Subject: New cylinder for our pneumatic range

We make pneumatic components and supply builders of packaging and assembly machines. They ask us for a double-acting cylinder to ISO 15552, 63 mm bore and 200 mm stroke, with adjustable cushioning at both ends and a piston that our 8-series T-slot position switches can sense. The switches should fit straight onto the body, anywhere along the stroke.

We expect to sell 20,000 a year of this stroke. Others will follow, and only parts whose length depends on the stroke should then change. Our own line will assemble it with presses and torque drivers. The works cost should stay below EUR 40.

It runs on filtered, unlubricated air at 0.4 to 12 bar, normally 6 bar, from -20 to +80 °C in damp halls, with no regreasing. At 6 bar it must give 1,870 N of theoretical thrust, push against 1,309 N and reach 1 m/s. Customers hang up to 10 kg of tooling on the rod end without a guide. Cushioning should cover at least the last 15 mm at each end. The machine holds the load when the air is off.

These sizes are fixed by what it bolts to:
- 321 mm between the mounting faces; the retracted rod's shoulder is 357.1 mm from the rear face.
- Centring diameter 45 d11, 4 mm high at the rear and 15 mm long at the front.
- Four M8 mounting threads at each end on a 56.5 mm square, for screws that reach 16 mm past the face.
- Rod thread M16x1.5, 32 mm long, with flats for a 17 mm spanner.
- One G3/8 port at each end.

Machine frames leave 85 x 85 mm for the body and often cover three of its sides, so ports and cushion adjusters must share one side. Please keep it under 3.3 kg.

## Design

The standard fixes the outside, so I start with the forces. The 63 mm piston has 3,117 mm², which gives 1,870 N at 6 bar and 3,740 N at 12 bar. The second figure sizes the structure. Pushing against 1,309 N takes 70% of the thrust and leaves 561 N for friction, exhaust back pressure and acceleration. The other hard case is 10 kg hung on the end of the extended rod.

**A body that is also the frame**

One option is a plain tube held between the caps by four tie rods. On the 56.5 mm square the rods stand 40 mm from the axis, so M8 rods would just clear a 68 mm tube. But they add four long parts, and the switches would need clamps. At EUR 40 I prefer one aluminium 6063 extrusion with the switch slots and four screw channels in its section. It is sawn, faced to 240 mm, bored, tapped at the ends, honed and anodised. Its thinnest wall under pressure is 2.5 mm, so at 12 bar the hoop stress is 1.2 x 31.5 / 2.5 = 15 MPa. Another stroke needs only another length of barrel and rod.

Four screws hold each cap. The customer's M8 mounting threads must lie on the same square, so I put them inside the screw heads. Each head is 12 mm across and 26 mm long, and ends 0.5 mm below the mounting face. At 12 bar a screw carries 3,740 / 4 = 935 N. Tightened to 9 N m it clamps with about 9 / (0.2 x 0.008) = 5.6 kN, so the joint stays shut. At 160,000 a year these screws are cold headed, with a rolled thread.

**Fitting the ends into 121 mm**

Of the 321 mm, 200 is stroke. The other 121 mm must hold both caps, the piston and both cushions. The piston needs 25 mm of rim for two lip seals, a guide band and a magnet. A flat piston of that length would push each cushion sleeve 7.5 mm deeper into its cap, right across the port's duct, and would carry about 70 g more aluminium. I dish it on both sides down to a 10 mm web. A hub on each cap then reaches into the dish, and the rim stops 1.5 mm from the cap's spigot.

For the cushion, a sleeve 25 mm across enters a seal in the cap 22 mm before the end. The trapped air can then leave only through a 3.5 mm bypass and past a needle. Moving 11 kg at 1 m/s means 5.5 J, and the supply at 6 bar adds 1,870 x 0.022 = 41 J. Spread over 22 mm and the 2,626 mm² round the sleeve, that takes a mean of about 8 bar. At 12 bar supply the same sum gives 15 bar. The barrel then sees 19 MPa and each screw about 1 kN, which they bear with room for peaks above this mean, but the seals must be tested there.

The piston must also start quickly from the end. A fixed seal would need a separate check valve and another drilling in each cap. I let the seal float by 1 mm instead. Trapped air presses it onto its seat, and incoming air lifts it and passes round it and through six slots of 5 x 1.8 mm, 54 mm² in all. A polyurethane buffer snaps over the hub, keeps the seal in and stops the piston. Six notches in its face let air under the resting piston.

The needle is turned from stainless steel, with a cone of 15° a side on a 3 mm seat. Three turns of its M6x0.75 thread cover 2.25 mm. An O-ring holds the setting by friction, and a threaded ring locked over its shoulder keeps it from being screwed out. Port and needle open on the same face.

**Caps**

Milled from bar, the front cap would start as 75 x 75 x 81.5 mm, or 1.24 kg of aluminium, and more than half would become chips. The cost aim rules that out, so both caps are cast. The metal round port and needle is thick, and a pressure die casting tends to trap gas there, which drilling would open into leaks. I choose gravity die castings in A356, with 0.65° of draft outside and three lightening pockets on the inner side. Spigot, centring diameter and seats are turned, and the castings are painted with the fits masked.

**The moving stack**

With an M16 thread and a shoulder behind it, a 16 mm rod would leave the nut nothing to stop on. I take 20 mm, in stainless 420 for the damp, hardened, ground and polished. Seen as a pinned strut 593 mm long, it buckles at about 44 kN.

A rod with a stub through the piston would be over 70 mm longer, and our lathe takes 300 mm. The rod is therefore 297.1 mm long and tapped, and a bought M10x90 screw clamps washer, sleeve carrier, piston, second carrier and rod. At 30 N m it pulls about 15 kN, against 3,364 N when the cylinder retracts at 12 bar. The carrier's end face has about 102 mm², so it sees 147 MPa from the clamp and 37 MPa more from full thrust. The acetal sleeves are 0.5 mm shorter than their seats, so only metal is clamped. Both ends use the same carrier, sleeve, cushion seal and buffer, which saves moulds.

With the rod out, the acetal bearing in the nose and the guide band on the piston are 64 mm apart, and the 98 N load hangs 267 mm beyond the bearing's middle. The band takes 98 x 267 / 64 = 410 N, or 1.1 MPa on 6 x 62.8 mm. The bearing takes about 510 N, or 1 MPa. The rod bends with 26 N m there, at most 36 MPa where it is tapped. At the clamped joint, 37 mm from the band, the side load adds 410 x 37 / 348 = 44 MPa on the carrier's end ring. That makes about 228 MPa in all, against a yield of some 275 MPa. But at 80 °C the 69 mm of clamped aluminium grows 0.05 mm more than the steel screw. As both give a little, that adds about 4.5 kN of clamp, or 44 MPa, and a torque scatter of 20% adds 29 MPa. The sum of about 300 MPa passes the yield, so before release the carrier needs a larger end face or a stronger alloy, such as 7075-T6.

The seals are moulded polyurethane: 80 Shore A on the piston, and 94 Shore A for the rod seal, cushion seals and buffers. Magnet, O-rings, washer, screw and rod nut are bought.

**Air, assembly and service**

At 1 m/s the air moves at 28 m/s in the 12 mm duct and 62 m/s in a tube of 8 mm bore. There are no cables inside; the switches bring their own.

The piston gets its rings and each carrier its sleeve, and all go on the M10 screw with the rod. This stack is greased and enters the barrel from the front, where a lead-in opens to 65 mm, wider than the seals' free lips at 63.8. The front cap follows with bearing, rod seal, cushion seal, buffer and needle already in, then four screws, the rear cap, four more screws and the rod nut. Everything goes in along the axis, except the needles and their rings, which go in from the port side. For service, four screws open either end.

**Check against the brief**

- Thrust: met, 1,870 N in theory; 1,309 N is 70% of it. Seal friction is to be tested, above all at 0.4 bar, where the thrust is only 125 N.
- Speed of 1 m/s: not shown yet. The pressure drop through tube and ports must be worked out with the 1,309 N load; to be tested.
- 12 bar: met by the sums above for barrel, screws and rod; not met for the sleeve carriers at 80 °C, which need the change named above; the caps, and the seals at the cushion's 15 bar, are to be tested. Held against its stop at 12 bar, the piston presses the buffer at about 10 MPa where the hub backs it, so creep at 80 °C is to be tested.
- 10 kg on the rod: with its centre at the rod's tip, the rod's strength is met at 36 MPa, but the carrier's is not at 80 °C and 12 bar until it is changed as above. Tooling may reach further out; how far must be asked. At 1 m/s bearing and guide band work near 1 MPa x 1 m/s, some ten times what dry acetal usually bears continuously, and rely on their grease. The mean over the customers' cycle must be worked out; if it is too high, both need a better bearing material. Wear is to be tested, as is life without regreasing.
- Cushioning: met, 22 mm at each end, set with a 4 mm key. The setting rests on O-ring friction.
- Temperature and damp: materials chosen for them; to be tested.
- Mounting sizes, rod end and ports: met, with 321 and 357.1 mm, centring 44.85 mm across (d11 allows 44.76 to 44.92) and 4 and 15 mm long, M8 on 56.5 mm, M16x1.5 on 32 mm including its relief, 17 mm flats and G3/8. The mounting thread starts 4.5 mm below the face, so a screw reaching 16 mm engages 11.5 mm.
- Switches: the slots run the barrel's full length; sensing is to be tested.
- Ports and adjusters on one side: met.
- Section: met, 75 x 75 mm. Mass: 2.98 kg by estimate against 3.3 kg, to be confirmed by weighing.
- Other strokes: met up to 200 mm, as only barrel and rod change. Longer rods need a longer lathe.
- Line assembly: met for fitting and tightening, with presses, torque drivers and snap fits. The line must also dispense grease and threadlocker.
- EUR 40: not costed. The extruded frame, the cast caps and the shared end parts serve it.
- Air off: the cylinder holds nothing, as agreed.

design.py (build123d, millimetres) builds the pieces and their assembly, and ends with product, the parts list, where each made piece names the folder of its shop programs. Its other words: bodies: what moves as one, the first standing still; joins: how the copies of a body hold; joints: a tree, each at 0 in the pose drawn; holds_by: the pair that keeps a setting, or hand, or load; flexible: thin and springy; stops: copies that meet at the end of a range; order: each copy with the way it comes from, and how far; show: about six seconds of the product at work; stands: false if it is held, hung or bolted down; mounted: what a wall, door or bench holds; yearly: how many are made in a year; spec: the ratings, loads, sizes and flows of such a product; turn: leaves its place by turning; drives: what moves each axis; tools: tool points with their payload. Part 1 of 2:

FILE: design.py
"""Double-acting profile cylinder to ISO 15552: bore 63, stroke 200, adjustable cushions, piston magnet.

Every piece is built along its own Z. Caps and barrel have their port side toward +Y,
and a cap's sizes run from its outer face toward the barrel.
"""
from math import atan2, cos, degrees, pi, radians, sqrt, tan

from build123d import *


# ISO 15552 sizes
BORE = 63
STROKE = 200
SQUARE = 75
SCREW_SQUARE = 56.5
BODY_L = 121 + STROKE
SHOULDER_AT = 157.1 + STROKE  # rear face to the retracted rod's shoulder
BOSS_D = 45
BOSS_FIT = 0.15  # centring boss d11
BOSS_H = 4
MOUNT_THREAD = 8  # M8 for feet, flanges and clevises
MOUNT_DEPTH = 18
M8_PITCH = 1.25
M8_CORE = 6.8

# Caps: gravity die castings, as the metal round port and needle is too thick for a pressure die
CAP_L = 40.5
CAP_DRAFT = 0.65
CAP_ROUND_D = 69
CAP_LOBE_W = 17.6
CAP_NOTCH_R = 1.2
CAP_CORNER_R = 1.5
CAP_EDGE_R = 0.5
PAD_W = 53
PAD_FROM = 12.5
PAD_TAPER = 0.5
PAD_R = 1.5
REAR_RELIEF_D = (46, 49.2)  # shallow groove round the boss
RELIEF_DEPTH = 0.6
RELIEF_FLAT = 0.3
BOSS_CHAMFER = 0.5
COUNTERBORE_D = 13.5
SCREW_SUNK = 0.5

# Nose of the front cap
FRONT_RELIEF_D = (47.6, 50.8)
NOSE_L = 28
NOSE_CENTRING_L = 15  # ISO 15552 centring diameter
NOSE_D = 40
NOSE_DRAFT = 2
NOSE_R = 1.5
GLAND_D = 30  # open housing of a 20 x 30 snap-in rod seal
GLAND_L = 12
GLAND_LEAD = (1.4, 2.4)  # across and along; its mouth is wider than the seal
CATCH_D = 32.2  # groove for the seal's barb
CATCH_AT = 3.4
CATCH_W = 2
CATCH_RAMP = 2  # leads the outer lip past the groove
ROD_HOLE_D = 22
BARB_GROOVE = (27, 3.3)  # at the bottom of the bearing seat

# Inner side of both caps
SCREW_HOLE_D = 8.5
SPIGOT_L = 6
SPIGOT_FIT = 0.1
SPIGOT_LEAD = 0.5
SPIGOT_RING = (60.5, 1.5)  # O-ring, bore and cord
SPIGOT_GROOVE_D = 60.6
SPIGOT_GROOVE_W = 2
HUB_D = 43  # holds the cushion seal and carries the buffer
HUB_COLLAR_L = 2
HUB_NECK_D = 41.4
HUB_LEAD = 0.6
POCKET_D = 28.5  # takes the cushion sleeve
POCKET_R = 2
REAR_POCKET_FLOOR = 2
FRONT_POCKET_FLOOR = 16
CORE_DRAFT = 2
CORING_D = (47, 56)  # three lightening pockets round the hub
CORING_ANGLES = (180, 270, 0)
CORING_SPAN = 56
CORING_DEPTH = 12
CORING_R = 2
CORING_FLOOR_R = 1.2
CUSHION_SEAT_D = 33  # open seat, in which the cushion seal floats
CUSHION_SEAT_L = 7
LEAD = 0.5  # lead-in of bores and seats
SMALL_LEAD = 0.3

# Ports, G3/8 to ISO 228
PORT_X = -6.25
PORT_AT = 27.5
PORT_MOUTH_D = 17
PORT_THREAD = 16.66
PORT_PITCH = 1.337
PORT_DEPTH = 12
PORT_CORE = 15
PORT_CORE_DEPTH = 15
PORT_DUCT_D = 12

# Cushion screws
NEEDLE_X = 12.75
NEEDLE_AT = 18.5
RETAINER_THREAD = 9  # M9 x 0.75 ring round each screw
NEEDLE_SOCKET_AF = 4.05  # ISO 4762 socket for a 4 mm ISO 2936 hexagon key

# Throttle under each cushion screw; depths run down from the port pad
RETAINER_THREAD_L = 3.5
RETAINER_CORE = 8.2
RETAINER_CORE_DEPTH = 6.2
RETAINER_NOSE_D = 7.9
RETAINER_HOLE_D = 6
RETAINER_SLOT = (1.5, 1)  # wide and deep; a screwdriver enters it while the needle is on its seat
NEEDLE_BORE_D = 7
NEEDLE_BORE_DEPTH = 13.8
NEEDLE_THREAD = 6  # M6 x 0.75
NEEDLE_PITCH = 0.75
TAP_LEAD = 3  # pitches that a tap runs past the last full thread
CHAMBER_D = 5.2
SEAT_DEPTH = 26.2
SEAT_D = 3
SEAT_HOLE_DEPTH = 34.5
BYPASS_D = 3.5
BYPASS_DEPTH = 24.2
BYPASS_LEAN = 10  # leans away from the bore's axis, to come out beside the hub

# Cushion needle
NEEDLE_TURNS = 3  # from flush with the pad down to the seat
NEEDLE_NECK_D = 5.8
NEEDLE_FIT = 0.1
NEEDLE_HEAD_L = 4
NEEDLE_RING = (5, 1.2)  # O-ring, bore and cord
NEEDLE_GROOVE_D = 5.1
NEEDLE_GROOVE_W = 1.6
NEEDLE_LAND = 1
NEEDLE_RELIEF_D = 4.9
NEEDLE_RELIEF_W = 1.5
NEEDLE_THREAD_L = 5.5
NEEDLE_STEM_D = 4
NEEDLE_CONE = 15
NEEDLE_TIP_L = 3
NEEDLE_KEY_DEPTH = 3
NEEDLE_PILOT_D = 4.1  # drilled ahead of the broach

# Barrel
BARREL_SQUARE = 74
BARREL_ROUND_D = 68
BARREL_NECK_W = 13.6
BARREL_FACET = ((34.9, 25.3), 26.3)  # leaves the neck here, and meets the lobe at that height
BARREL_NOTCH_R = 1
BARREL_THREAD_DEPTH = 22
BARREL_LEAD = (1, 2.5)  # across and along, for the seals
SLOT_PITCH = 31  # 8-series T-slots for proximity switches
SLOT_MOUTH = 5.4
SLOT_W = 6.5
SLOT_LIP = 1.2
SLOT_DEPTH = 4.9
GROOVE_X = (21.1, 26.4)
GROOVE_FLOOR_X = (23.6, 25.1)
GROOVE_DEPTH = 2.6
GROOVE_R = 1.5  # blends the floor into the inner wall
PROFILE_R = 0.4

# Cap screws, class 8.8, tightened to 9 N m with threadlocker
HEAD_D = 12
HEAD_R = 0.7
SOCKET_AF = 8.1  # twelve points; ISO 4762 socket for an 8 mm ISO 2936 hexagon key
SOCKET_DEPTH = 4
SOCKET_MOUTH_D = 10.2
SOCKET_MOUTH_DEPTH = 0.6
HEAD_L = 26
UNDER_HEAD_R = 0.4
SHANK_L = 32  # M8
SHANK_D = 7.2  # blank of the rolled thread
SHANK_PLAIN = 3
MOUNT_HOLE_DEPTH = 21

# Piston rod
# It is tapped for the piston screw, as a rod with a stub for a nut is longer than the lathe takes
ROD_D = 20
ROD_FIT = 0.05  # f8
ROD_THREAD = 16  # M16 x 1.5 of ISO 15552
ROD_PITCH = 1.5
ROD_THREAD_L = 32
ROD_RELIEF = (14, 2.5)  # lets the nut run up to the shoulder
ROD_FLATS = 17  # for a spanner
ROD_FLATS_L = 6
ROD_NECK = (18.8, 6.3)  # carries the flats, and passes inside the free sealing lip of the rod seal
ROD_LEAD_L = 1.8  # cone behind the flats that spreads the lips
ROD_CHAMFER = 1.2
PILOT_D = 12.5  # centres the rod in the front sleeve carrier
PILOT_L = 3
PILOT_FIT = 0.03
ROD_TAPPED = 27  # from the inner end
ROD_DRILLED = 30
M10_CORE = 8.5
ROD_NUT = (24, 8)  # ISO 4035, across flats and thick

# Piston and what it carries
PISTON_D = 62.2
PISTON_L = 25
WEB_T = 10
DISH_D = (48, 49)  # floor and mouth
DISH_R = 1
PISTON_GROOVE_D = 53
PISTON_GROOVE_W = 4.5
PISTON_LAND = 1.2
PISTON_RIB = 1.5  # behind each seal
PISTON_CHAMFER = 0.4
BAND_D = 62.8
BAND_T = 1.5
BAND_W = 6
MAGNET_D = (53.8, 61.6)
MAGNET_W = 3
RING_GAP = 2  # band and magnet are split, and spring over the rim
RING_PLAY = 0.2
CARRIER_SUNK = 2  # each sleeve carrier is centred in the piston's web
SCREW_D, SCREW_L = 10, 90  # ISO 4762, class 8.8, plain for 58 under the head; tightened to 30 N m with threadlocker
SCREW_PITCH = 1.5
SCREW_HEAD = (16, 10)
SCREW_SOCKET = (8, 5.5)
SCREW_BORE_D = 10.2  # close round the plain shank, on both sides of the O-ring
SCREW_RING = (10, 1.5)  # O-ring, bore and cord
SCREW_RING_SEAT = (12.3, 2.1)
WASHER = (10.5, 20, 2)  # ISO 7089; keeps the rear sleeve on

# Cushions, bearing and lip seals
CUSHION_L = 22
SLEEVE_D = 25
SLEEVE_SEAT_D = 18
SLEEVE_PRESS = 0.1
SLEEVE_PLAY = 0.5  # endwise, so that the screw clamps metal only
SLEEVE_LEAD = (1.2, 3)  # across and along
POM_DRAFT = 0.6
CUSHION_SEAL_D = 31.8  # the incoming air passes round it
CUSHION_FLOAT = 1  # lift off the floor of its seat
CUSHION_HEEL_T = 3  # bridges the pocket's mouth under the cushion's pressure
CUSHION_HEEL_GAP = 0.5
CUSHION_LIP_T = 0.8
CUSHION_LIP_AT = 5  # height of the sealing edge
CUSHION_RIM_T = 1.2
CUSHION_SLOT = (5, 1.8)  # wide and deep; lets air over the rim while it lies against the buffer
AIR_SLOTS = 6
BUFFER_D = 46
BUFFER_T = 2
BUFFER_SKIRT_L = 4
BUFFER_HOLE_D = 28.5
BUFFER_NOTCH = (5, 1)  # lets air past the piston at rest
BEARING_D = 26
BEARING_L = 30
BEARING_PRESS = 0.08
BEARING_PLAY = 0.15  # before pressing in
GREASE_GROOVE = (21, 2)  # diameter and width
GREASE_GROOVES_AT = (9, 19)
BARB_D = 26.6  # holds the bearing when cold loosens its press fit
BARB_L = 3
BARB_LAND = 1
LIP_T = 1.2
LIP_PRELOAD = 0.4  # lips are drawn free, so far into the face that they seal on
SEATED_PRELOAD = 0.3  # of the lips that don't slide
LIP_BEVEL = (0.3, 0.5)  # across and along, from the sealing edge to the tip
HEEL_GAP = 0.3
HEEL_T = 1.7
PISTON_SEAL_H = 4
ROD_HEEL_GAP = 0.2
ROD_LIP_L = 3.7
ROD_BARB_D = 32
WIPER_T = 0.8
WIPER_PRELOAD = 0.7  # keeps it on the rod while the pressure tilts the seal
WIPER_AT = 1  # inside the nose

# Worked out
TOP = SQUARE / 2
BARREL_L = BODY_L - 2 * CAP_L
SCREW_SEAT = SCREW_SUNK + HEAD_L
SPIGOT_END = CAP_L + SPIGOT_L
PISTON_AT = (BODY_L - STROKE) / 2
WEB_REAR = PISTON_AT - WEB_T / 2
WEB_FRONT = PISTON_AT + WEB_T / 2
HUB_END = WEB_REAR - BUFFER_T
CUSHION_FLOOR = HUB_END - CUSHION_SEAT_L
SPIGOT_GROOVE_AT = BARREL_LEAD[1]
BEARING_FROM = GLAND_L - NOSE_L
SLEEVE_L = WEB_REAR - CUSHION_FLOOR - CUSHION_LIP_AT + CUSHION_L + SLEEVE_LEAD[1]
SLEEVE_SEAT_L = SLEEVE_L + SLEEVE_PLAY
CARRIER_L = CARRIER_SUNK + SLEEVE_SEAT_L
CLAMPED = WEB_T / 2 - CARRIER_SUNK
SCREW_AT = WEB_REAR - SLEEVE_SEAT_L - WASHER[2]
ROD_AT = WEB_FRONT + SLEEVE_SEAT_L - PILOT_L
ROD_SHOULDER = SHOULDER_AT - ROD_AT
ROD_L = ROD_SHOULDER + ROD_THREAD_L
RETAINER_T = RETAINER_CORE_DEPTH + (RETAINER_CORE - NEEDLE_BORE_D) / 2
RETAINER_THREAD_DEPTH = RETAINER_THREAD_L + 2 * NEEDLE_PITCH
BYPASS_L = (SPIGOT_END - NEEDLE_AT) / cos(radians(BYPASS_LEAN))
NEEDLE_TRAVEL = NEEDLE_TURNS * NEEDLE_PITCH
NEEDLE_L = SEAT_DEPTH - NEEDLE_TRAVEL + NEEDLE_TIP_L
NEEDLE_HEAD_END = RETAINER_T + NEEDLE_HEAD_L
NEEDLE_THREAD_FROM = NEEDLE_HEAD_END + NEEDLE_RELIEF_W
NEEDLE_THREAD_DEPTH = NEEDLE_THREAD_FROM + NEEDLE_THREAD_L - LEAD + NEEDLE_TRAVEL + TAP_LEAD * NEEDLE_PITCH
NEEDLE_GROOVE_AT = NEEDLE_HEAD_END - NEEDLE_LAND - NEEDLE_GROOVE_W / 2
PISTON_GROOVE_AT = PISTON_L / 2 - PISTON_LAND - PISTON_GROOVE_W
BAND_AT = PISTON_RIB - PISTON_GROOVE_AT + (BAND_W + RING_PLAY) / 2
MAGNET_AT = PISTON_GROOVE_AT - PISTON_RIB - (MAGNET_W + RING_PLAY) / 2
# Diameter, start and width of the piston's grooves: two seals, guide band and magnet, each on a floor of its own
PISTON_GROOVES = [(PISTON_GROOVE_D, PISTON_GROOVE_AT, PISTON_GROOVE_W), (PISTON_GROOVE_D, -PISTON_GROOVE_AT - PISTON_GROOVE_W, PISTON_GROOVE_W),
                  (BAND_D - 2 * BAND_T, BAND_AT - (BAND_W + RING_PLAY) / 2, BAND_W + RING_PLAY),
                  (MAGNET_D[0], MAGNET_AT - (MAGNET_W + RING_PLAY) / 2, MAGNET_W + RING_PLAY)]
SCREWS = [(x * SCREW_SQUARE / 2, y * SCREW_SQUARE / 2) for x, y in ((1, 1), (-1, 1), (-1, -1), (1, -1))]
UP = (Align.CENTER, Align.CENTER, Align.MIN)
DOWN = (Align.CENTER, Align.CENTER, Align.MAX)


def slope(angle):
    return tan(radians(angle))


def point_length(d):
    """Length of a 118 degree drill's point."""
    return d / 2 * slope(31)


def half_section(points, rounds=()):
    """A section to revolve about Z, through (radius, z) points; rounds are (point number, radius)."""
    with BuildSketch(Plane.XZ, mode=Mode.PRIVATE) as section:
        with BuildLine():
            Polyline(*points, close=True)
        make_face()
        for k, radius in rounds:
            fillet(section.vertices().sort_by_distance((*points[k], 0))[0], radius)
    return section.sketch


def ring_section(inner_d, outer_d, start, length):
    return half_section([(inner_d / 2, start), (outer_d / 2, start), (outer_d / 2, start + length), (inner_d / 2, start + length)])


def mouth_section(d, z, lead, way=1):
    """The 45 degree lead-in of a hole that starts at z and runs that way."""
    return half_section([(0, z), (d / 2 + lead, z), (d / 2, z + way * lead), (0, z + way * lead)])


def corners_at(sketch, radius):
    return sketch.vertices().filter_by(lambda v: abs(sqrt(v.X**2 + v.Y**2) - radius) < 0.01)


def pad_plane(x, at):
    return Plane((x, TOP, at), x_dir=(1, 0, 0), z_dir=(0, 1, 0))


def bypass_place():
    """Where the bypass meets the needle's axis; its Z runs toward the barrel."""
    y = TOP - BYPASS_DEPTH
    return Pos(NEEDLE_X, y, NEEDLE_AT) * Rot(0, 0, degrees(atan2(y, NEEDLE_X))) * Rot(0, BYPASS_LEAN, 0)


def cap_outline():
    """The cap where it meets the barrel: a round body, four lobes, and the top filled flat."""
    flank = CAP_LOBE_W / sqrt(2)
    with BuildSketch(Plane.XY.offset(CAP_L), mode=Mode.PRIVATE) as outline:
        for turn in (45, -45):
            Rectangle(2 * SQUARE, CAP_LOBE_W, rotation=turn)
        Polygon((0, 0), (TOP, TOP), (-TOP, TOP), align=None)
        Circle(CAP_ROUND_D / 2)
        RectangleRounded(SQUARE, SQUARE, (SQUARE - SCREW_SQUARE) / 2, mode=Mode.INTERSECT)
        fillet(corners_at(outline, CAP_ROUND_D / 2), CAP_NOTCH_R)
        fillet(corners_at(outline, sqrt(TOP**2 + (TOP - flank) ** 2)), CAP_CORNER_R)
    return outline.sketch


def pad_outline():
    """The level pad for port and cushion screw, seen from above."""
    with BuildSketch(pad_plane(0, CAP_L), mode=Mode.PRIVATE) as outline:
        narrow = PAD_W / 2 - PAD_TAPER
        Polygon((-PAD_W / 2, 0), (PAD_W / 2, 0), (narrow, CAP_L - PAD_FROM), (-narrow, CAP_L - PAD_FROM), align=None)
        fillet(outline.vertices().group_by(Axis.Y)[-1], PAD_R)
    return outline.sketch


def pocket_section(floor):
    """The cored pocket behind the cushion seal."""
    narrow = POCKET_D / 2 - (CUSHION_FLOOR - floor) * slope(CORE_DRAFT)
    return half_section([(0, floor), (narrow, floor), (POCKET_D / 2, CUSHION_FLOOR), (0, CUSHION_FLOOR)], [(1, POCKET_R)])


def relief_section(diameters):
    inner, outer = (d / 2 for d in diameters)
    return half_section([(inner, 0), (outer, 0), (inner + 2 * RELIEF_FLAT, RELIEF_DEPTH), (inner + RELIEF_FLAT, RELIEF_DEPTH)])


def coring(above=0):
    """The room of one pocket between hub and spigot, carried on so far above the spigot's end."""
    with BuildPart(mode=Mode.PRIVATE) as pocket:
        with BuildSketch(Plane.XY.offset(SPIGOT_END + above)) as outline:
            with BuildLine():
                outer, inner = (CenterArc((0, 0), d / 2, -CORING_SPAN / 2, CORING_SPAN) for d in CORING_D[::-1])
                for k in (0, 1):
                    Line(outer @ k, inner @ k)
            make_face()
            fillet(outline.vertices(), CORING_R)
        extrude(amount=CORING_DEPTH + above, dir=(0, 0, -1))
        draft(pocket.faces() - pocket.faces().filter_by(Plane.XY), Plane.XY.offset(SPIGOT_END), -CORE_DRAFT)
        fillet(pocket.faces().sort_by(Axis.Z)[0].edges(), CORING_FLOOR_R)
    return pocket.part


def needle_bore():
    """The room of a throttle, from the pad down: thread and cone seat of the retainer, seal bore, thread, chamber and needle seat."""
    steps = [(RETAINER_THREAD, 0, RETAINER_THREAD_DEPTH), (RETAINER_CORE, RETAINER_THREAD_DEPTH, RETAINER_CORE_DEPTH),
             (NEEDLE_BORE_D, RETAINER_T, NEEDLE_BORE_DEPTH), (NEEDLE_THREAD, NEEDLE_BORE_DEPTH, NEEDLE_THREAD_DEPTH),
             (CHAMBER_D, NEEDLE_THREAD_DEPTH, SEAT_DEPTH), (SEAT_D, SEAT_DEPTH, SEAT_HOLE_DEPTH)]
    with BuildPart(mode=Mode.PRIVATE) as bore:
        revolve(half_section([(0, 0), *[(d / 2, -depth) for d, *span in steps for depth in span], (0, -SEAT_HOLE_DEPTH - point_length(SEAT_D))]))
    return bore.part


def cap_body():
    """The drafted outside that both caps share."""
    with BuildPart(mode=Mode.PRIVATE) as body:
        extrude(cap_outline(), amount=CAP_L, dir=(0, 0, -1))
        draft(body.faces() - body.faces().filter_by(Plane.XY), Plane.XY.offset(CAP_L), -CAP_DRAFT)
        fillet(body.faces().sort_by(Axis.Z)[0].edges(), CAP_EDGE_R)
    return body.part


def cap_blank(pocket_floor, relief_d):
    """All that the two caps have in common."""
    spigot, hub, neck = (BORE - SPIGOT_FIT) / 2, HUB_D / 2, HUB_NECK_D / 2
    with BuildPart(mode=Mode.PRIVATE) as cap:
        add(cap_body())
        extrude(pad_outline(), amount=-1)
        revolve(relief_section(relief_d), mode=Mode.SUBTRACT)
        # Spigot with its O-ring groove, and the hub with the collar that the buffer snaps over
        revolve(half_section([(0, CAP_L), (spigot, CAP_L), (spigot, SPIGOT_END - SPIGOT_LEAD), (spigot - SPIGOT_LEAD / 2, SPIGOT_END),
                              (neck, SPIGOT_END), (neck, HUB_END - HUB_COLLAR_L), (hub, HUB_END - HUB_COLLAR_L), (hub, HUB_END - HUB_LEAD),
                              (hub - HUB_LEAD, HUB_END), (0, HUB_END)]))
        revolve(ring_section(SPIGOT_GROOVE_D, BORE, CAP_L + SPIGOT_GROOVE_AT, SPIGOT_GROOVE_W), mode=Mode.SUBTRACT)
        with Locations(*[Rot(0, 0, turn) for turn in CORING_ANGLES]):
            add(coring(), mode=Mode.SUBTRACT)
        # Cushion pocket and the seat of its seal
        revolve(pocket_section(pocket_floor), mode=Mode.SUBTRACT)
        with Locations((0, 0, HUB_END)):
            Cylinder(CUSHION_SEAT_D / 2, CUSHION_SEAT_L, align=DOWN, mode=Mode.SUBTRACT)
        revolve(mouth_section(CUSHION_SEAT_D, HUB_END, SMALL_LEAD, -1), mode=Mode.SUBTRACT)
        # Screw holes
        with Locations(*SCREWS):
            Cylinder(COUNTERBORE_D / 2, SCREW_SEAT, align=UP, mode=Mode.SUBTRACT)
            Cylinder(SCREW_HOLE_D / 2, CAP_L, align=UP, mode=Mode.SUBTRACT)
        # Port G3/8
        with Locations(pad_plane(PORT_X, PORT_AT)):
            for d, depth in ((PORT_THREAD, PORT_DEPTH), (PORT_CORE, PORT_CORE_DEPTH), (PORT_DUCT_D, TOP)):
                Cylinder(d / 2, depth, align=DOWN, mode=Mode.SUBTRACT)
            Cone(PORT_CORE / 2, PORT_MOUTH_D / 2, (PORT_MOUTH_D - PORT_CORE) / 2, align=DOWN, mode=Mode.SUBTRACT)
        # Needle bore; its seat opens into the pocket
        with Locations(pad_plane(NEEDLE_X, NEEDLE_AT)):
            add(needle_bore(), mode=Mode.SUBTRACT)
        # Bypass from the cushion room to the needle
        with Locations(bypass_place()):
            Cylinder(BYPASS_D / 2, BYPASS_L + LEAD, align=UP, mode=Mode.SUBTRACT)
    return cap.part


def make_rear_cap():
    boss = (BOSS_D - BOSS_FIT) / 2
    with BuildPart() as cap:
        add(cap_blank(REAR_POCKET_FLOOR, REAR_RELIEF_D))
        revolve(half_section([(0, 0), (boss, 0), (boss, BOSS_CHAMFER - BOSS_H), (boss - BOSS_CHAMFER, -BOSS_H), (0, -BOSS_H)]))
    return cap.part


def make_front_cap():
    boss, gland, catch, seat = (BOSS_D - BOSS_FIT) / 2, GLAND_D / 2, CATCH_AT - NOSE_L, BEARING_D / 2
    tip = NOSE_D / 2 - (NOSE_L - NOSE_CENTRING_L) * slope(NOSE_DRAFT)
    with BuildPart() as cap:
        add(cap_blank(FRONT_POCKET_FLOOR, FRONT_RELIEF_D))
        # Nose
        revolve(half_section([(0, 0), (boss, 0), (boss, BOSS_CHAMFER - NOSE_CENTRING_L), (boss - BOSS_CHAMFER, -NOSE_CENTRING_L),
                              (NOSE_D / 2, -NOSE_CENTRING_L), (tip, -NOSE_L), (0, -NOSE_L)], [(4, NOSE_R), (5, NOSE_R)]))
        # Housing of the rod seal, bearing seat and rod hole
        revolve(half_section([(0, -NOSE_L), (gland + GLAND_LEAD[0], -NOSE_L), (gland, GLAND_LEAD[1] - NOSE_L), (gland, catch), (CATCH_D / 2, catch),
                              (CATCH_D / 2, catch + CATCH_W), (gland, catch + CATCH_W + CATCH_RAMP), (gland, BEARING_FROM),
                              (seat + LEAD, BEARING_FROM), (seat, BEARING_FROM + 2 * LEAD), (seat, BEARING_FROM + BEARING_L),
                              (ROD_HOLE_D / 2, BEARING_FROM + BEARING_L), (ROD_HOLE_D / 2, FRONT_POCKET_FLOOR), (0, FRONT_POCKET_FLOOR)]), mode=Mode.SUBTRACT)
        revolve(ring_section(BEARING_D, BARB_GROOVE[0], BEARING_FROM + BEARING_L - BARB_GROOVE[1], BARB_GROOVE[1]), mode=Mode.SUBTRACT)
    return cap.part


def barrel_outline():
    """The extruded section, without its bore and screw channels."""
    top, screw = BARREL_SQUARE / 2, SCREW_SQUARE / 2
    lobe, flank = top - screw, BARREL_NECK_W / sqrt(2)
    neck_end, facet_y = BARREL_FACET
    facet_end = (screw + sqrt(lobe**2 - (screw - facet_y) ** 2), facet_y)
    with BuildSketch(mode=Mode.PRIVATE) as corner:
        with BuildLine():
            side = Polyline((0, 0), (flank, 0), neck_end, facet_end)
            mirror(side, Plane((0, 0, 0), z_dir=(1, -1, 0)))
            ThreePointArc(facet_end, (screw + lobe / sqrt(2),) * 2, facet_end[::-1])
        make_face()
    with BuildSketch(mode=Mode.PRIVATE) as outline:
        Circle(BARREL_ROUND_D / 2)
        with PolarLocations(0, 4):
            add(corner.sketch)
        Polygon((0, 0), (screw, screw), (screw, top), (-screw, top), (-screw, screw), align=None)
        fillet(corners_at(outline, BARREL_ROUND_D / 2), BARREL_NOTCH_R)
        for way in (1, -1):
            # Sensor slot
            with Locations((way * SLOT_PITCH / 2, top - SLOT_DEPTH)):
                RectangleRounded(SLOT_W, SLOT_DEPTH - SLOT_LIP, PROFILE_R, align=(Align.CENTER, Align.MIN), mode=Mode.SUBTRACT)
                Rectangle(SLOT_MOUTH, SLOT_DEPTH, align=(Align.CENTER, Align.MIN), mode=Mode.SUBTRACT)
            # Groove beside it
            floor = top - GROOVE_DEPTH
            groove = [(GROOVE_X[0], top), (GROOVE_FLOOR_X[0], floor), (GROOVE_FLOOR_X[1], floor), (GROOVE_X[1], top)]
            Polygon(*[(way * x, y) for x, y in groove][::way], align=None, mode=Mode.SUBTRACT)
        fillet(corners_at(outline, sqrt(GROOVE_FLOOR_X[0] ** 2 + floor**2)), GROOVE_R)
        edges = outline.vertices().filter_by(lambda v: abs(v.X) < screw - 1 and abs(v.Y - top) < 0.01) + corners_at(outline, sqrt(GROOVE_FLOOR_X[1] ** 2 + floor**2))
        fillet(edges, PROFILE_R)
    return outline.sketch


def make_barrel():
    across, along = BARREL_LEAD
    with BuildPart() as barrel:
        extrude(barrel_outline(), amount=BARREL_L, dir=(0, 0, 1))
        revolve(half_section([(0, 0), (BORE / 2 + across, 0), (BORE / 2, along), (BORE / 2, BARREL_L - along),
                              (BORE / 2 + across, BARREL_L), (0, BARREL_L)]), mode=Mode.SUBTRACT)
        # Screw channels, tapped M8 at both ends
        with Locations(*SCREWS):
            Cylinder(M8_CORE / 2, BARREL_L, align=UP, mode=Mode.SUBTRACT)
            with Locations((0, 0, 0), (0, 0, BARREL_L - BARREL_THREAD_DEPTH)):
                Cylinder(MOUNT_THREAD / 2, BARREL_THREAD_DEPTH, align=UP, mode=Mode.SUBTRACT)
            with Locations(Pos(0, 0, 0), Pos(0, 0, BARREL_L) * Rot(180, 0, 0)):
                Cone(MOUNT_THREAD / 2 + LEAD, MOUNT_THREAD / 2, LEAD, align=UP, mode=Mode.SUBTRACT)
    return barrel.part


def socket_outline():
    """Twelve points: two hexagons, 30 degrees apart."""
    with BuildSketch(Plane.XY.offset(HEAD_L), mode=Mode.PRIVATE) as outline:
        for turn in (0, 30):
            RegularPolygon(SOCKET_AF / 2, 6, major_radius=False, rotation=turn)
    return outline.sketch


def make_cap_screw():
    """The origin is under the head, which carries the M8 mounting thread."""
    thread, core, mouth = MOUNT_THREAD / 2, M8_CORE / 2, HEAD_L - SOCKET_MOUTH_DEPTH
    with BuildPart() as screw:
        revolve(half_section([(0, -SHANK_L), (core, -SHANK_L), (thread, thread - core - SHANK_L), (thread, -SHANK_PLAIN), (SHANK_D / 2, -SHANK_PLAIN),
                              (SHANK_D / 2, 0), (HEAD_D / 2, 0), (HEAD_D / 2, HEAD_L), (SOCKET_MOUTH_D / 2, HEAD_L), (thread, mouth),
                              (thread, HEAD_L - MOUNT_DEPTH), (core, HEAD_L - MOUNT_DEPTH), (core, HEAD_L - MOUNT_HOLE_DEPTH),
                              (0, HEAD_L - MOUNT_HOLE_DEPTH)], [(5, UNDER_HEAD_R), (7, HEAD_R)]))
        extrude(socket_outline(), amount=-SOCKET_DEPTH, mode=Mode.SUBTRACT)
    return screw.part


# Rod, piston, bearing and seals
def make_piston_rod():
    """From the inner end: pilot with the thread of the piston screw, running length, neck with the flats, thread."""
    pilot, rod, neck, thread = (PILOT_D - PILOT_FIT) / 2, (ROD_D - ROD_FIT) / 2, ROD_NECK[0] / 2, ROD_THREAD / 2
    neck_from, thread_from, c = ROD_SHOULDER - ROD_NECK[1], ROD_SHOULDER + ROD_RELIEF[1], SMALL_LEAD
    with BuildPart() as part:
        revolve(half_section([(0, 0), (pilot - c, 0), (pilot, c), (pilot, PILOT_L), (rod - c, PILOT_L), (rod, PILOT_L + c),
                              (rod, neck_from - ROD_LEAD_L), (neck, neck_from), (neck, ROD_SHOULDER - c), (neck - c, ROD_SHOULDER), (ROD_RELIEF[0] / 2, ROD_SHOULDER),
                              (ROD_RELIEF[0] / 2, thread_from), (thread, thread_from), (thread, ROD_L - ROD_CHAMFER), (thread - ROD_CHAMFER, ROD_L), (0, ROD_L)]))
        steps = [(SCREW_BORE_D, 0, PILOT_L), (SCREW_D, PILOT_L, ROD_TAPPED), (M10_CORE, ROD_TAPPED, ROD_DRILLED)]
        revolve(half_section([(0, 0), *[(d / 2, z) for d, *span in steps for z in span], (0, ROD_DRILLED + point_length(M10_CORE))]), mode=Mode.SUBTRACT)
        with Locations(*[(way * (ROD_FLATS + ROD_D) / 2, 0, ROD_SHOULDER) for way in (1, -1)]):
            Box(ROD_D, ROD_D, ROD_FLATS_L, align=DOWN, mode=Mode.SUBTRACT)
    return part.part


def make_piston():
    """Dished on both sides; the origin is its middle, and +Z the rod's side."""
    rim, end, web, c = PISTON_D / 2, PISTON_L / 2, WEB_T / 2, PISTON_CHAMFER
    floor, mouth = DISH_D[0] / 2, DISH_D[1] / 2
    with BuildPart() as piston:
        revolve(half_section([(SCREW_BORE_D / 2, -web), (floor, -web), (mouth, -end), (rim - c, -end), (rim, c - end), (rim, end - c), (rim - c, end),
                              (mouth, end), (floor, web), (SCREW_BORE_D / 2, web)], [(1, DISH_R), (8, DISH_R)]))
        for d, start, width in PISTON_GROOVES:
            revolve(ring_section(d, BORE, start, width), mode=Mode.SUBTRACT)
        with Locations((0, 0, CLAMPED), (0, 0, -web)):
            Cylinder(SLEEVE_SEAT_D / 2, CARRIER_SUNK, align=UP, mode=Mode.SUBTRACT)
        with Locations((0, 0, CLAMPED)):
            Cylinder(SCREW_RING_SEAT[0] / 2, SCREW_RING_SEAT[1], align=DOWN, mode=Mode.SUBTRACT)
        for d, z, way in ((SLEEVE_SEAT_D, web, -1), (SCREW_RING_SEAT[0], CLAMPED, -1), (SCREW_BORE_D, -CLAMPED, 1), (SLEEVE_SEAT_D, -web, 1)):
            revolve(mouth_section(d, z, SMALL_LEAD, way), mode=Mode.SUBTRACT)
    return piston.part


def make_sleeve_carrier():
    """Carries a cushion sleeve and the clamp force. Its foot at z = 0 sits in the piston; the front one closes the O-ring's seat and takes the rod's pilot."""
    hole, outer, pilot, c = SCREW_BORE_D / 2, (SLEEVE_SEAT_D - PILOT_FIT) / 2, PILOT_D / 2, SMALL_LEAD
    floor = CARRIER_L - PILOT_L - LEAD
    with BuildPart() as carrier:
        revolve(half_section([(hole, 0), (outer - c, 0), (outer, c), (outer, CARRIER_L - c), (outer - c, CARRIER_L),
                              (pilot + c, CARRIER_L), (pilot, CARRIER_L - c), (pilot, floor), (hole, floor)]))
    return carrier.part


def make_cushion_sleeve():
    """Its outside is drafted toward the tip, and has its full size halfway."""
    hole, lean = (SLEEVE_SEAT_D - SLEEVE_PRESS) / 2, (SLEEVE_L - SLEEVE_LEAD[1]) / 2 * slope(POM_DRAFT)
    base, outer = SLEEVE_D / 2 + lean, SLEEVE_D / 2 - lean
    with BuildPart() as sleeve:
        revolve(half_section([(hole + LEAD / 2, 0), (base, 0), (outer, SLEEVE_L - SLEEVE_LEAD[1]), (outer - SLEEVE_LEAD[0], SLEEVE_L),
                              (hole + LEAD / 2, SLEEVE_L), (hole, SLEEVE_L - LEAD), (hole, LEAD)]))
    return sleeve.part


def make_rod_bearing():
    """Pressed to the shoulder in the nose, where its barb snaps into a groove."""
    hole, outer, barb_from = (ROD_D + BEARING_PLAY) / 2, (BEARING_D + BEARING_PRESS) / 2, BEARING_L - BARB_L
    with BuildPart() as bearing:
        revolve(half_section([(hole, 0), (outer, 0), (outer, barb_from), (BARB_D / 2, barb_from), (BARB_D / 2, barb_from + BARB_LAND),
                              (outer - LEAD / 2, BEARING_L), (hole + LEAD, BEARING_L), (hole, BEARING_L - 2 * LEAD)]))
        for start in GREASE_GROOVES_AT:
            revolve(ring_section(ROD_D, GREASE_GROOVE[0], start, GREASE_GROOVE[1]), mode=Mode.SUBTRACT)
    return bearing.part


def make_guide_band():
    """A split ring of even thickness; both faces lean by its draft, and it lies flat once fitted."""
    inner, outer, edge = BAND_D / 2 - BAND_T, BAND_D / 2, BAND_W / 2
    lean = edge * slope(POM_DRAFT)
    with BuildPart() as band:
        revolve(half_section([(inner + lean, -edge), (outer + lean, -edge), (outer - lean, edge), (inner - lean, edge)]))
        Box(BORE, RING_GAP, BAND_W, align=(Align.MAX, Align.CENTER, Align.CENTER), mode=Mode.SUBTRACT)
    return band.part


def lip_tip(edge, high, thick, way):
    """Sealing edge, bevel and end face of a lip that ends at the height high; way is 1 if it seals outward, -1 if inward."""
    across, along = LIP_BEVEL
    return [(edge, high - along), (edge - way * across, high), (edge - way * thick, high)]


def make_piston_seal():
    """A U-ring with its heel on z = 0 and its lips toward the pressure."""
    inner, outer, high = PISTON_GROOVE_D / 2, BORE / 2, PISTON_SEAL_H
    middle = (inner + outer) / 2
    with BuildPart() as seal:
        revolve(half_section([(inner, 0), (outer - HEEL_GAP, 0), (outer - HEEL_GAP, HEEL_T), *lip_tip(outer + LIP_PRELOAD, high, LIP_T, 1),
                              (middle + LIP_T / 2, HEEL_T), (middle - LIP_T / 2, HEEL_T), *lip_tip(inner - SEATED_PRELOAD, high, LIP_T, -1)[::-1], (inner, HEEL_T)]))
    return seal.part


def make_cushion_seal():
    """A floating non-return ring. The cushion presses its heel, at z = 0, on the seat; incoming air lifts it and passes round it and through the slots."""
    outer, heel, high = CUSHION_SEAL_D / 2, SLEEVE_D / 2 + CUSHION_HEEL_GAP, CUSHION_SEAT_L - CUSHION_FLOAT
    rim, lean = outer - CUSHION_RIM_T, (high - CUSHION_HEEL_T) * slope(CORE_DRAFT)
    with BuildPart() as seal:
        revolve(half_section([(heel, 0), (outer - SMALL_LEAD, 0), (outer, SMALL_LEAD), (outer, CUSHION_HEEL_T), (outer - lean, high), (rim, high),
                              (rim - lean, CUSHION_HEEL_T), (heel + CUSHION_LIP_T - HEEL_GAP / 2, CUSHION_HEEL_T),
                              *lip_tip(SLEEVE_D / 2 - LIP_PRELOAD, CUSHION_LIP_AT + LIP_BEVEL[1], CUSHION_LIP_T, -1)[::-1], (heel - HEEL_GAP / 2, CUSHION_HEEL_T)]))
        with Locations((0, 0, high)), PolarLocations(outer, AIR_SLOTS):
            Box(4 * CUSHION_RIM_T, *CUSHION_SLOT, align=DOWN, mode=Mode.SUBTRACT)
    return seal.part


def make_buffer():
    """Lies on the hub's face at z = 0, where it stops the piston and keeps the cushion seal in; its skirt snaps over the collar."""
    hole, outer, hub, bead = BUFFER_HOLE_D / 2, BUFFER_D / 2, HUB_D / 2, HUB_NECK_D / 2
    lean = (BUFFER_SKIRT_L + BUFFER_T) * slope(CORE_DRAFT)
    with BuildPart() as buffer:
        revolve(half_section([(hole, 0), (hub, 0), (hub, -HUB_COLLAR_L), (bead, -HUB_COLLAR_L - LEAD), (bead, 2 * LEAD - BUFFER_SKIRT_L), (hub, -BUFFER_SKIRT_L),
                              (outer, -BUFFER_SKIRT_L), (outer - lean, BUFFER_T), (hole + lean, BUFFER_T)]))
        with Locations((0, 0, BUFFER_T)), PolarLocations((hole + outer) / 2, AIR_SLOTS):
            Box(BUFFER_D - BUFFER_HOLE_D, *BUFFER_NOTCH, align=DOWN, mode=Mode.SUBTRACT)
    return buffer.part


def make_rod_seal():
    """A U-ring with a wiper, pushed lips first into the nose until its barb snaps into the groove; z = 0 is the end of the nose."""
    rod, gland, barb = ROD_D / 2, GLAND_D / 2, ROD_BARB_D / 2
    lip, wiper, heel, middle = rod - LIP_PRELOAD, rod - WIPER_PRELOAD, rod + ROD_HEEL_GAP, (rod + gland) / 2
    high, ramp = GLAND_L - HEEL_GAP, CATCH_AT + CATCH_W
    root = high - ROD_LIP_L
    with BuildPart() as seal:
        revolve(half_section([(wiper, WIPER_AT), (wiper + WIPER_T, WIPER_AT), (heel + 2 * WIPER_T, CATCH_AT), (barb, CATCH_AT), (barb, ramp), (gland, ramp + CATCH_RAMP),
                              (gland, root), *lip_tip(gland + SEATED_PRELOAD, high, LIP_T, 1), (middle + LIP_T / 2, root), (middle - LIP_T / 2, root),
                              *lip_tip(lip, high, LIP_T, -1)[::-1], (heel, root), (heel, CATCH_AT)]))
    return seal.part


# Cushion screws
def needle_cone():
    """Radius of the tip, and how far below the top the cone leaves the stem."""
    tip = SEAT_D / 2 - NEEDLE_TIP_L * slope(NEEDLE_CONE)
    return tip, NEEDLE_L - (NEEDLE_STEM_D / 2 - tip) / slope(NEEDLE_CONE)


def make_cushion_needle():
    """The origin is its top; the cone points to -Z."""
    neck, head, thread, stem = NEEDLE_NECK_D / 2, (NEEDLE_BORE_D - NEEDLE_FIT) / 2, NEEDLE_THREAD / 2, NEEDLE_STEM_D / 2
    thread_end, c = NEEDLE_THREAD_FROM + NEEDLE_THREAD_L, SMALL_LEAD
    tip, cone_from = needle_cone()
    with BuildPart() as needle:
        revolve(half_section([(0, 0), (neck - c, 0), (neck, -c), (neck, -RETAINER_T), (head, -RETAINER_T), (head, c - NEEDLE_HEAD_END),
                              (head - c, -NEEDLE_HEAD_END), (NEEDLE_RELIEF_D / 2, -NEEDLE_HEAD_END), (NEEDLE_RELIEF_D / 2, -NEEDLE_THREAD_FROM),
                              (thread, -NEEDLE_THREAD_FROM), (thread, LEAD - thread_end), (thread - LEAD, -thread_end), (stem, -thread_end),
                              (stem, -cone_from), (tip, -NEEDLE_L), (0, -NEEDLE_L)]))
        revolve(ring_section(NEEDLE_GROOVE_D, NEEDLE_BORE_D, -NEEDLE_GROOVE_AT - NEEDLE_GROOVE_W / 2, NEEDLE_GROOVE_W), mode=Mode.SUBTRACT)
        with BuildSketch():
            RegularPolygon(NEEDLE_SOCKET_AF / 2, 6, major_radius=False)
        extrude(amount=-NEEDLE_KEY_DEPTH, mode=Mode.SUBTRACT)
        Cylinder(NEEDLE_PILOT_D / 2, NEEDLE_KEY_DEPTH + LEAD, align=DOWN, mode=Mode.SUBTRACT)
    return needle.part


def make_needle_retainer():
    """A threaded ring over the needle's shoulder, screwed down on its cone with high-strength threadlocker, so that the needle can't be screwed out."""
    hole, thread, nose, foot = RETAINER_HOLE_D / 2, RETAINER_THREAD / 2, RETAINER_NOSE_D / 2, NEEDLE_BORE_D / 2
    with BuildPart() as ring:
        revolve(half_section([(hole, 0), (thread - LEAD, 0), (thread, -LEAD), (thread, -RETAINER_THREAD_L), (nose, nose - thread - RETAINER_THREAD_L),
                              (nose, nose - foot - RETAINER_T), (foot, -RETAINER_T), (hole, -RETAINER_T)]))
        Box(RETAINER_THREAD, *RETAINER_SLOT, align=DOWN, mode=Mode.SUBTRACT)
    return ring.part


# Bought pieces
def make_magnet_ring():
    with BuildPart() as ring:
        revolve(ring_section(*MAGNET_D, -MAGNET_W / 2, MAGNET_W))
        Box(RING_GAP, BORE, MAGNET_W, align=(Align.CENTER, Align.MAX, Align.CENTER), mode=Mode.SUBTRACT)
    return ring.part


def make_piston_screw():
    with BuildPart() as screw:
        Cylinder(SCREW_D / 2, SCREW_L, align=DOWN)
        Cylinder(SCREW_HEAD[0] / 2, SCREW_HEAD[1], align=UP)
        chamfer(screw.edges().sort_by(Axis.Z)[0], LEAD)
        chamfer(screw.edges().sort_by(Axis.Z)[-1], 2 * LEAD)
        with BuildSketch(Plane.XY.offset(SCREW_HEAD[1])):
            RegularPolygon(SCREW_SOCKET[0] / 2, 6, major_radius=False)
        extrude(amount=-SCREW_SOCKET[1], mode=Mode.SUBTRACT)
    return screw.part


def make_piston_washer():
    with BuildPart() as washer:
        revolve(ring_section(*WASHER[:2], 0, WASHER[2]))
    return washer.part


def make_rod_nut():
    flats, thick = ROD_NUT
    with BuildPart() as nut:
        with BuildSketch():
            RegularPolygon(flats / 2, 6, major_radius=False)
            Circle(ROD_THREAD / 2, mode=Mode.SUBTRACT)
        extrude(amount=thick)
        for z, way in ((0, 1), (thick, -1)):
            revolve(half_section([(flats / 2, z), (flats, z), (flats, z + way * flats / 2 * slope(30))]), mode=Mode.SUBTRACT)
    return nut.part


def o_ring(bore, cord):
    with BuildPart() as ring:
        Torus((bore + cord) / 2, cord / 2)
    return ring.part


def make_barrel_o_ring():
    return o_ring(*SPIGOT_RING)


def make_needle_o_ring():
    return o_ring(*NEEDLE_RING)


def make_piston_o_ring():
    return o_ring(*SCREW_RING)


def on_axis(y, way=1):
    """A place on the bore's axis, y from the rear face; the piece's Z points forward (1) or back (-1), its Y up."""
    return Plane((0, y, TOP), x_dir=(-way, 0, 0), z_dir=(0, way, 0)).location

REAR, FRONT = on_axis(0), on_axis(BODY_L, -1)
CAPS = (REAR, FRONT)
THROTTLES = [cap * pad_plane(NEEDLE_X, NEEDLE_AT).location for cap in CAPS]

if __name__ == "__main__":
    cap_screw, sleeve, piston_seal, cushion_seal = make_cap_screw(), make_cushion_sleeve(), make_piston_seal(), make_cushion_seal()
    needle, retainer, needle_ring, barrel_ring = make_cushion_needle(), make_needle_retainer(), make_needle_o_ring(), make_barrel_o_ring()
    carrier, buffer = make_sleeve_carrier(), make_buffer()
    assembly = Compound(children=[
        on_axis(CAP_L) * make_barrel(),  # Barrel-1
        REAR * make_rear_cap(),  # Rear cap-1
        FRONT * make_front_cap(),  # Front cap-1
        *[cap * Pos(x, y, SCREW_SEAT) * Rot(180, 0, 0) * cap_screw for cap in CAPS for x, y in SCREWS],  # Cap screw
        *[cap * Pos(0, 0, CAP_L + SPIGOT_GROOVE_AT + SPIGOT_GROOVE_W / 2) * barrel_ring for cap in CAPS],  # Barrel O-ring
        *[cap * Pos(0, 0, CUSHION_FLOOR) * cushion_seal for cap in CAPS],  # Cushion seal
        *[cap * Pos(0, 0, HUB_END) * buffer for cap in CAPS],  # Buffer
        *[place * needle for place in THROTTLES],  # Cushion needle
        *[place * Pos(0, 0, -NEEDLE_GROOVE_AT) * needle_ring for place in THROTTLES],  # Needle O-ring
        *[place * retainer for place in THROTTLES],  # Needle retainer
        FRONT * Pos(0, 0, BEARING_FROM) * make_rod_bearing(),  # Rod bearing-1
        FRONT * Pos(0, 0, -NOSE_L) * make_rod_seal(),  # Rod seal-1
        on_axis(ROD_AT) * make_piston_rod(),  # Piston rod-1
        on_axis(PISTON_AT) * make_piston(),  # Piston-1
        on_axis(PISTON_AT + CLAMPED - SCREW_RING_SEAT[1] / 2) * make_piston_o_ring(),  # Piston O-ring-1
        *[on_axis(PISTON_AT + way * CLAMPED, way) * carrier for way in (-1, 1)],  # Sleeve carrier
        on_axis(SCREW_AT) * make_piston_washer(),  # Piston washer-1
        on_axis(SCREW_AT, -1) * make_piston_screw(),  # Piston screw-1
        *[on_axis(PISTON_AT + way * WEB_T / 2, way) * sleeve for way in (-1, 1)],  # Cushion sleeve
        *[on_axis(PISTON_AT + way * PISTON_GROOVE_AT, way) * piston_seal for way in (-1, 1)],  # Piston seal
        on_axis(PISTON_AT + MAGNET_AT) * make_magnet_ring(),  # Magnet ring-1
        on_axis(PISTON_AT + BAND_AT) * make_guide_band(),  # Guide band-1
        on_axis(SHOULDER_AT) * make_rod_nut(),  # Rod nut-1
    ])


def point(place, x=0, y=0, z=0):
    return list((place * Pos(x, y, z)).position)


def thread(male, d, pitch, start, end):
    return {"male": male, "d": d, "pitch": pitch, "from": list(start), "to": list(end)}


def cap_steps(n, inward):
    """Seals and throttle of cap n, whose inner side faces that way along y."""
    return [{"put": [f"Cushion seal-{n}"], "from": [0, inward, 0], "travel": 15},
            {"put": [f"Buffer-{n}"], "from": [0, inward, 0], "travel": 10},
            {"put": [f"Barrel O-ring-{n}"], "from": [0, inward, 0], "travel": 20},
            {"group": f"needle {n}", "steps": [{"put": [f"Cushion needle-{n}"]}, {"put": [f"Needle O-ring-{n}"], "from": [0, 0, -1], "travel": 20}]},
            {"put": [f"@needle {n}"], "from": [0, 0, 1], "travel": 30},
            {"put": [f"Needle retainer-{n}"], "from": [0, 0, 1], "travel": 10}]


def air_ways(cap, end, stop):
    """From the port to the pocket and on to the chamber; then, with the sleeve in the seal, in round the lifted seal and out past the needle."""
    port, chamber = point(cap, PORT_X, TOP - LEAD, PORT_AT), point(cap, 0, -sum(CORING_D) / 4, CAP_L)
    pocket = point(cap, 0, (ROD_D + POCKET_D) / 4, PORT_AT)
    air, midway = {"of": "air", "bar": WORKING_BAR}, {"stroke.slide": STROKE / 2}
    shut = {"stroke.slide": stop, f"{end} cushion": NEEDLE_RANGE[0]}
    return [{**air, "in": port, "out": pocket, "open": midway, "bore": PORT_BORE},
            {**air, "in": pocket, "out": chamber, "open": midway},
            {**air, "in": port, "out": chamber, "open": {**shut, f"{end} check": CUSHION_FLOAT}},
            {**air, "in": chamber, "out": port, "open": {**shut, f"{end} cushion": NEEDLE_RANGE[1]}, "shut": shut}]


WORKING_BAR, HIGHEST_BAR = 6, 12
PORT_BORE = 8  # inside of the largest tube that the ports are fed by
LOAD_SHARE = 0.7
NEEDLE_RANGE = [-360 * NEEDLE_TURNS, 0]
NEEDLE_SET = NEEDLE_RANGE[0] + 360  # one turn off the seat
THRUST = round(pi * BORE**2 / 4 * WORKING_BAR / 10)
CAP_THREADS = [thread(False, PORT_THREAD, PORT_PITCH, (PORT_X, TOP, PORT_AT), (PORT_X, TOP - PORT_DEPTH, PORT_AT)),
               thread(False, RETAINER_THREAD, NEEDLE_PITCH, (NEEDLE_X, TOP, NEEDLE_AT), (NEEDLE_X, TOP - RETAINER_THREAD_DEPTH, NEEDLE_AT)),
               thread(False, NEEDLE_THREAD, NEEDLE_PITCH, (NEEDLE_X, TOP - NEEDLE_BORE_DEPTH, NEEDLE_AT), (NEEDLE_X, TOP - NEEDLE_THREAD_DEPTH, NEEDLE_AT))]
CAP_FINISH = "#b9bab8 paint"
FORWARD, BACK = [0, 1, 0], [0, -1, 0]

# Air, 0.4 to 12 bar, is the only supply: the rear port extends the rod and the front port retracts it. There are no cables or boards.
product = {
    "name": "Pneumatic profile cylinder ISO 15552, 63 x 200",
    "yearly": 20000,
    "pieces": {
        "Barrel": {"folder": "barrel", "material": "aluminium 6063-T6", "finish": "anodised aluminium",
                   "threads": [thread(False, MOUNT_THREAD, M8_PITCH, (x, y, a), (x, y, b)) for x, y in SCREWS
                               for a, b in ((0, BARREL_THREAD_DEPTH), (BARREL_L, BARREL_L - BARREL_THREAD_DEPTH))]},
        "Rear cap": {"folder": "rear_cap", "material": "aluminium A356", "finish": CAP_FINISH, "threads": CAP_THREADS},
        "Front cap": {"folder": "front_cap", "material": "aluminium A356", "finish": CAP_FINISH, "threads": CAP_THREADS},
        "Cap screw": {"folder": "cap_screw", "material": "bolt steel 23MnB4", "finish": "zinc steel",
                      "threads": [thread(True, MOUNT_THREAD, M8_PITCH, (0, 0, -SHANK_L), (0, 0, -SHANK_PLAIN)),
                                  thread(False, MOUNT_THREAD, M8_PITCH, (0, 0, HEAD_L - SOCKET_DEPTH), (0, 0, HEAD_L - MOUNT_DEPTH))]},
        "Piston rod": {"folder": "piston_rod", "material": "stainless steel 420", "finish": "stainless steel",
                       "threads": [thread(False, SCREW_D, SCREW_PITCH, (0, 0, PILOT_L), (0, 0, ROD_TAPPED)),
                                   thread(True, ROD_THREAD, ROD_PITCH, (0, 0, ROD_L), (0, 0, ROD_SHOULDER + ROD_RELIEF[1]))]},
        "Piston": {"folder": "piston", "material": "aluminium 6061-T6", "finish": "aluminium"},
        "Sleeve carrier": {"folder": "sleeve_carrier", "material": "aluminium 6061-T6", "finish": "aluminium"},
        "Cushion sleeve": {"folder": "cushion_sleeve", "material": "acetal (POM)", "finish": "white plastic"},
        "Rod bearing": {"folder": "rod_bearing", "material": "acetal (POM)", "finish": "white plastic"},
        "Guide band": {"folder": "guide_band", "material": "acetal (POM)", "finish": "white plastic", "flexible": True},
        # The polyurethane of the piston seals is 80 Shore A; that of the cushion seals, the buffers and the rod seal is 94 Shore A
        "Piston seal": {"folder": "piston_seal", "material": "TPU", "finish": "#2f6fb0 plastic"},
        "Cushion seal": {"folder": "cushion_seal", "material": "TPU", "finish": "#2f6fb0 plastic"},
        "Buffer": {"folder": "buffer", "material": "TPU", "finish": "#2f6fb0 plastic"},
        "Rod seal": {"folder": "rod_seal", "material": "TPU", "finish": "#2f6fb0 plastic"},
        "Cushion needle": {"folder": "cushion_needle", "material": "stainless steel 303", "finish": "stainless steel",
                           "threads": [thread(True, NEEDLE_THREAD, NEEDLE_PITCH, (0, 0, -NEEDLE_THREAD_FROM - NEEDLE_THREAD_L), (0, 0, -NEEDLE_THREAD_FROM))]},
        "Needle retainer": {"folder": "needle_retainer", "material": "stainless steel 303", "finish": "stainless steel",
                            "threads": [thread(True, RETAINER_THREAD, NEEDLE_PITCH, (0, 0, -RETAINER_THREAD_L), (0, 0, 0))]},
        "Magnet ring": {"bought": "split flexible ring magnet, ferrite in NBR, {} x {} x {}, axial".format(*MAGNET_D, MAGNET_W),
                        "material": "rubber NBR", "finish": "#3a3230 plastic", "grams": 8},
        "Barrel O-ring": {"bought": "ORING {}x{}".format(*SPIGOT_RING), "material": "rubber NBR"},
        "Needle O-ring": {"bought": "ORING {}x{}".format(*NEEDLE_RING), "material": "rubber NBR"},
        "Piston O-ring": {"bought": "ORING {}x{}".format(*SCREW_RING), "material": "rubber NBR"},
        "Piston screw": {"bought": f"ISO4762 M{SCREW_D}x{SCREW_L}"},
        "Piston washer": {"bought": f"ISO7089 M{SCREW_D}"},
        "Rod nut": {"bought": f"ISO4035 M{ROD_THREAD}x{ROD_PITCH}"},
    },
    "bodies": {
        "body": ["Barrel-1"],
        "rod": ["Piston rod-1", "Piston-1", "Piston O-ring-1", "Piston screw-1", "Piston washer-1", "Sleeve carrier-1", "Sleeve carrier-2",
                "Cushion sleeve-1", "Cushion sleeve-2", "Piston seal-1", "Piston seal-2", "Magnet ring-1", "Guide band-1", "Rod nut-1"],
        "rear ring": ["Cushion seal-1"],
        "front ring": ["Cushion seal-2"],
        "rear needle": ["Cushion needle-1", "Needle O-ring-1"],
        "front needle": ["Cushion needle-2", "Needle O-ring-2"],
    },
    # The threads of the piston screw, the retainers and the cap screws also have threadlocker
    "joins": [["Rod bearing-1", "Front cap-1", "press"], ["Rod bearing-1", "Front cap-1", "snap"], ["Rod seal-1", "Front cap-1", "snap"],
              ["Buffer-1", "Rear cap-1", "snap"], ["Buffer-2", "Front cap-1", "snap"],
              ["Cushion sleeve-1", "Sleeve carrier-1", "press"], ["Cushion sleeve-2", "Sleeve carrier-2", "press"]],
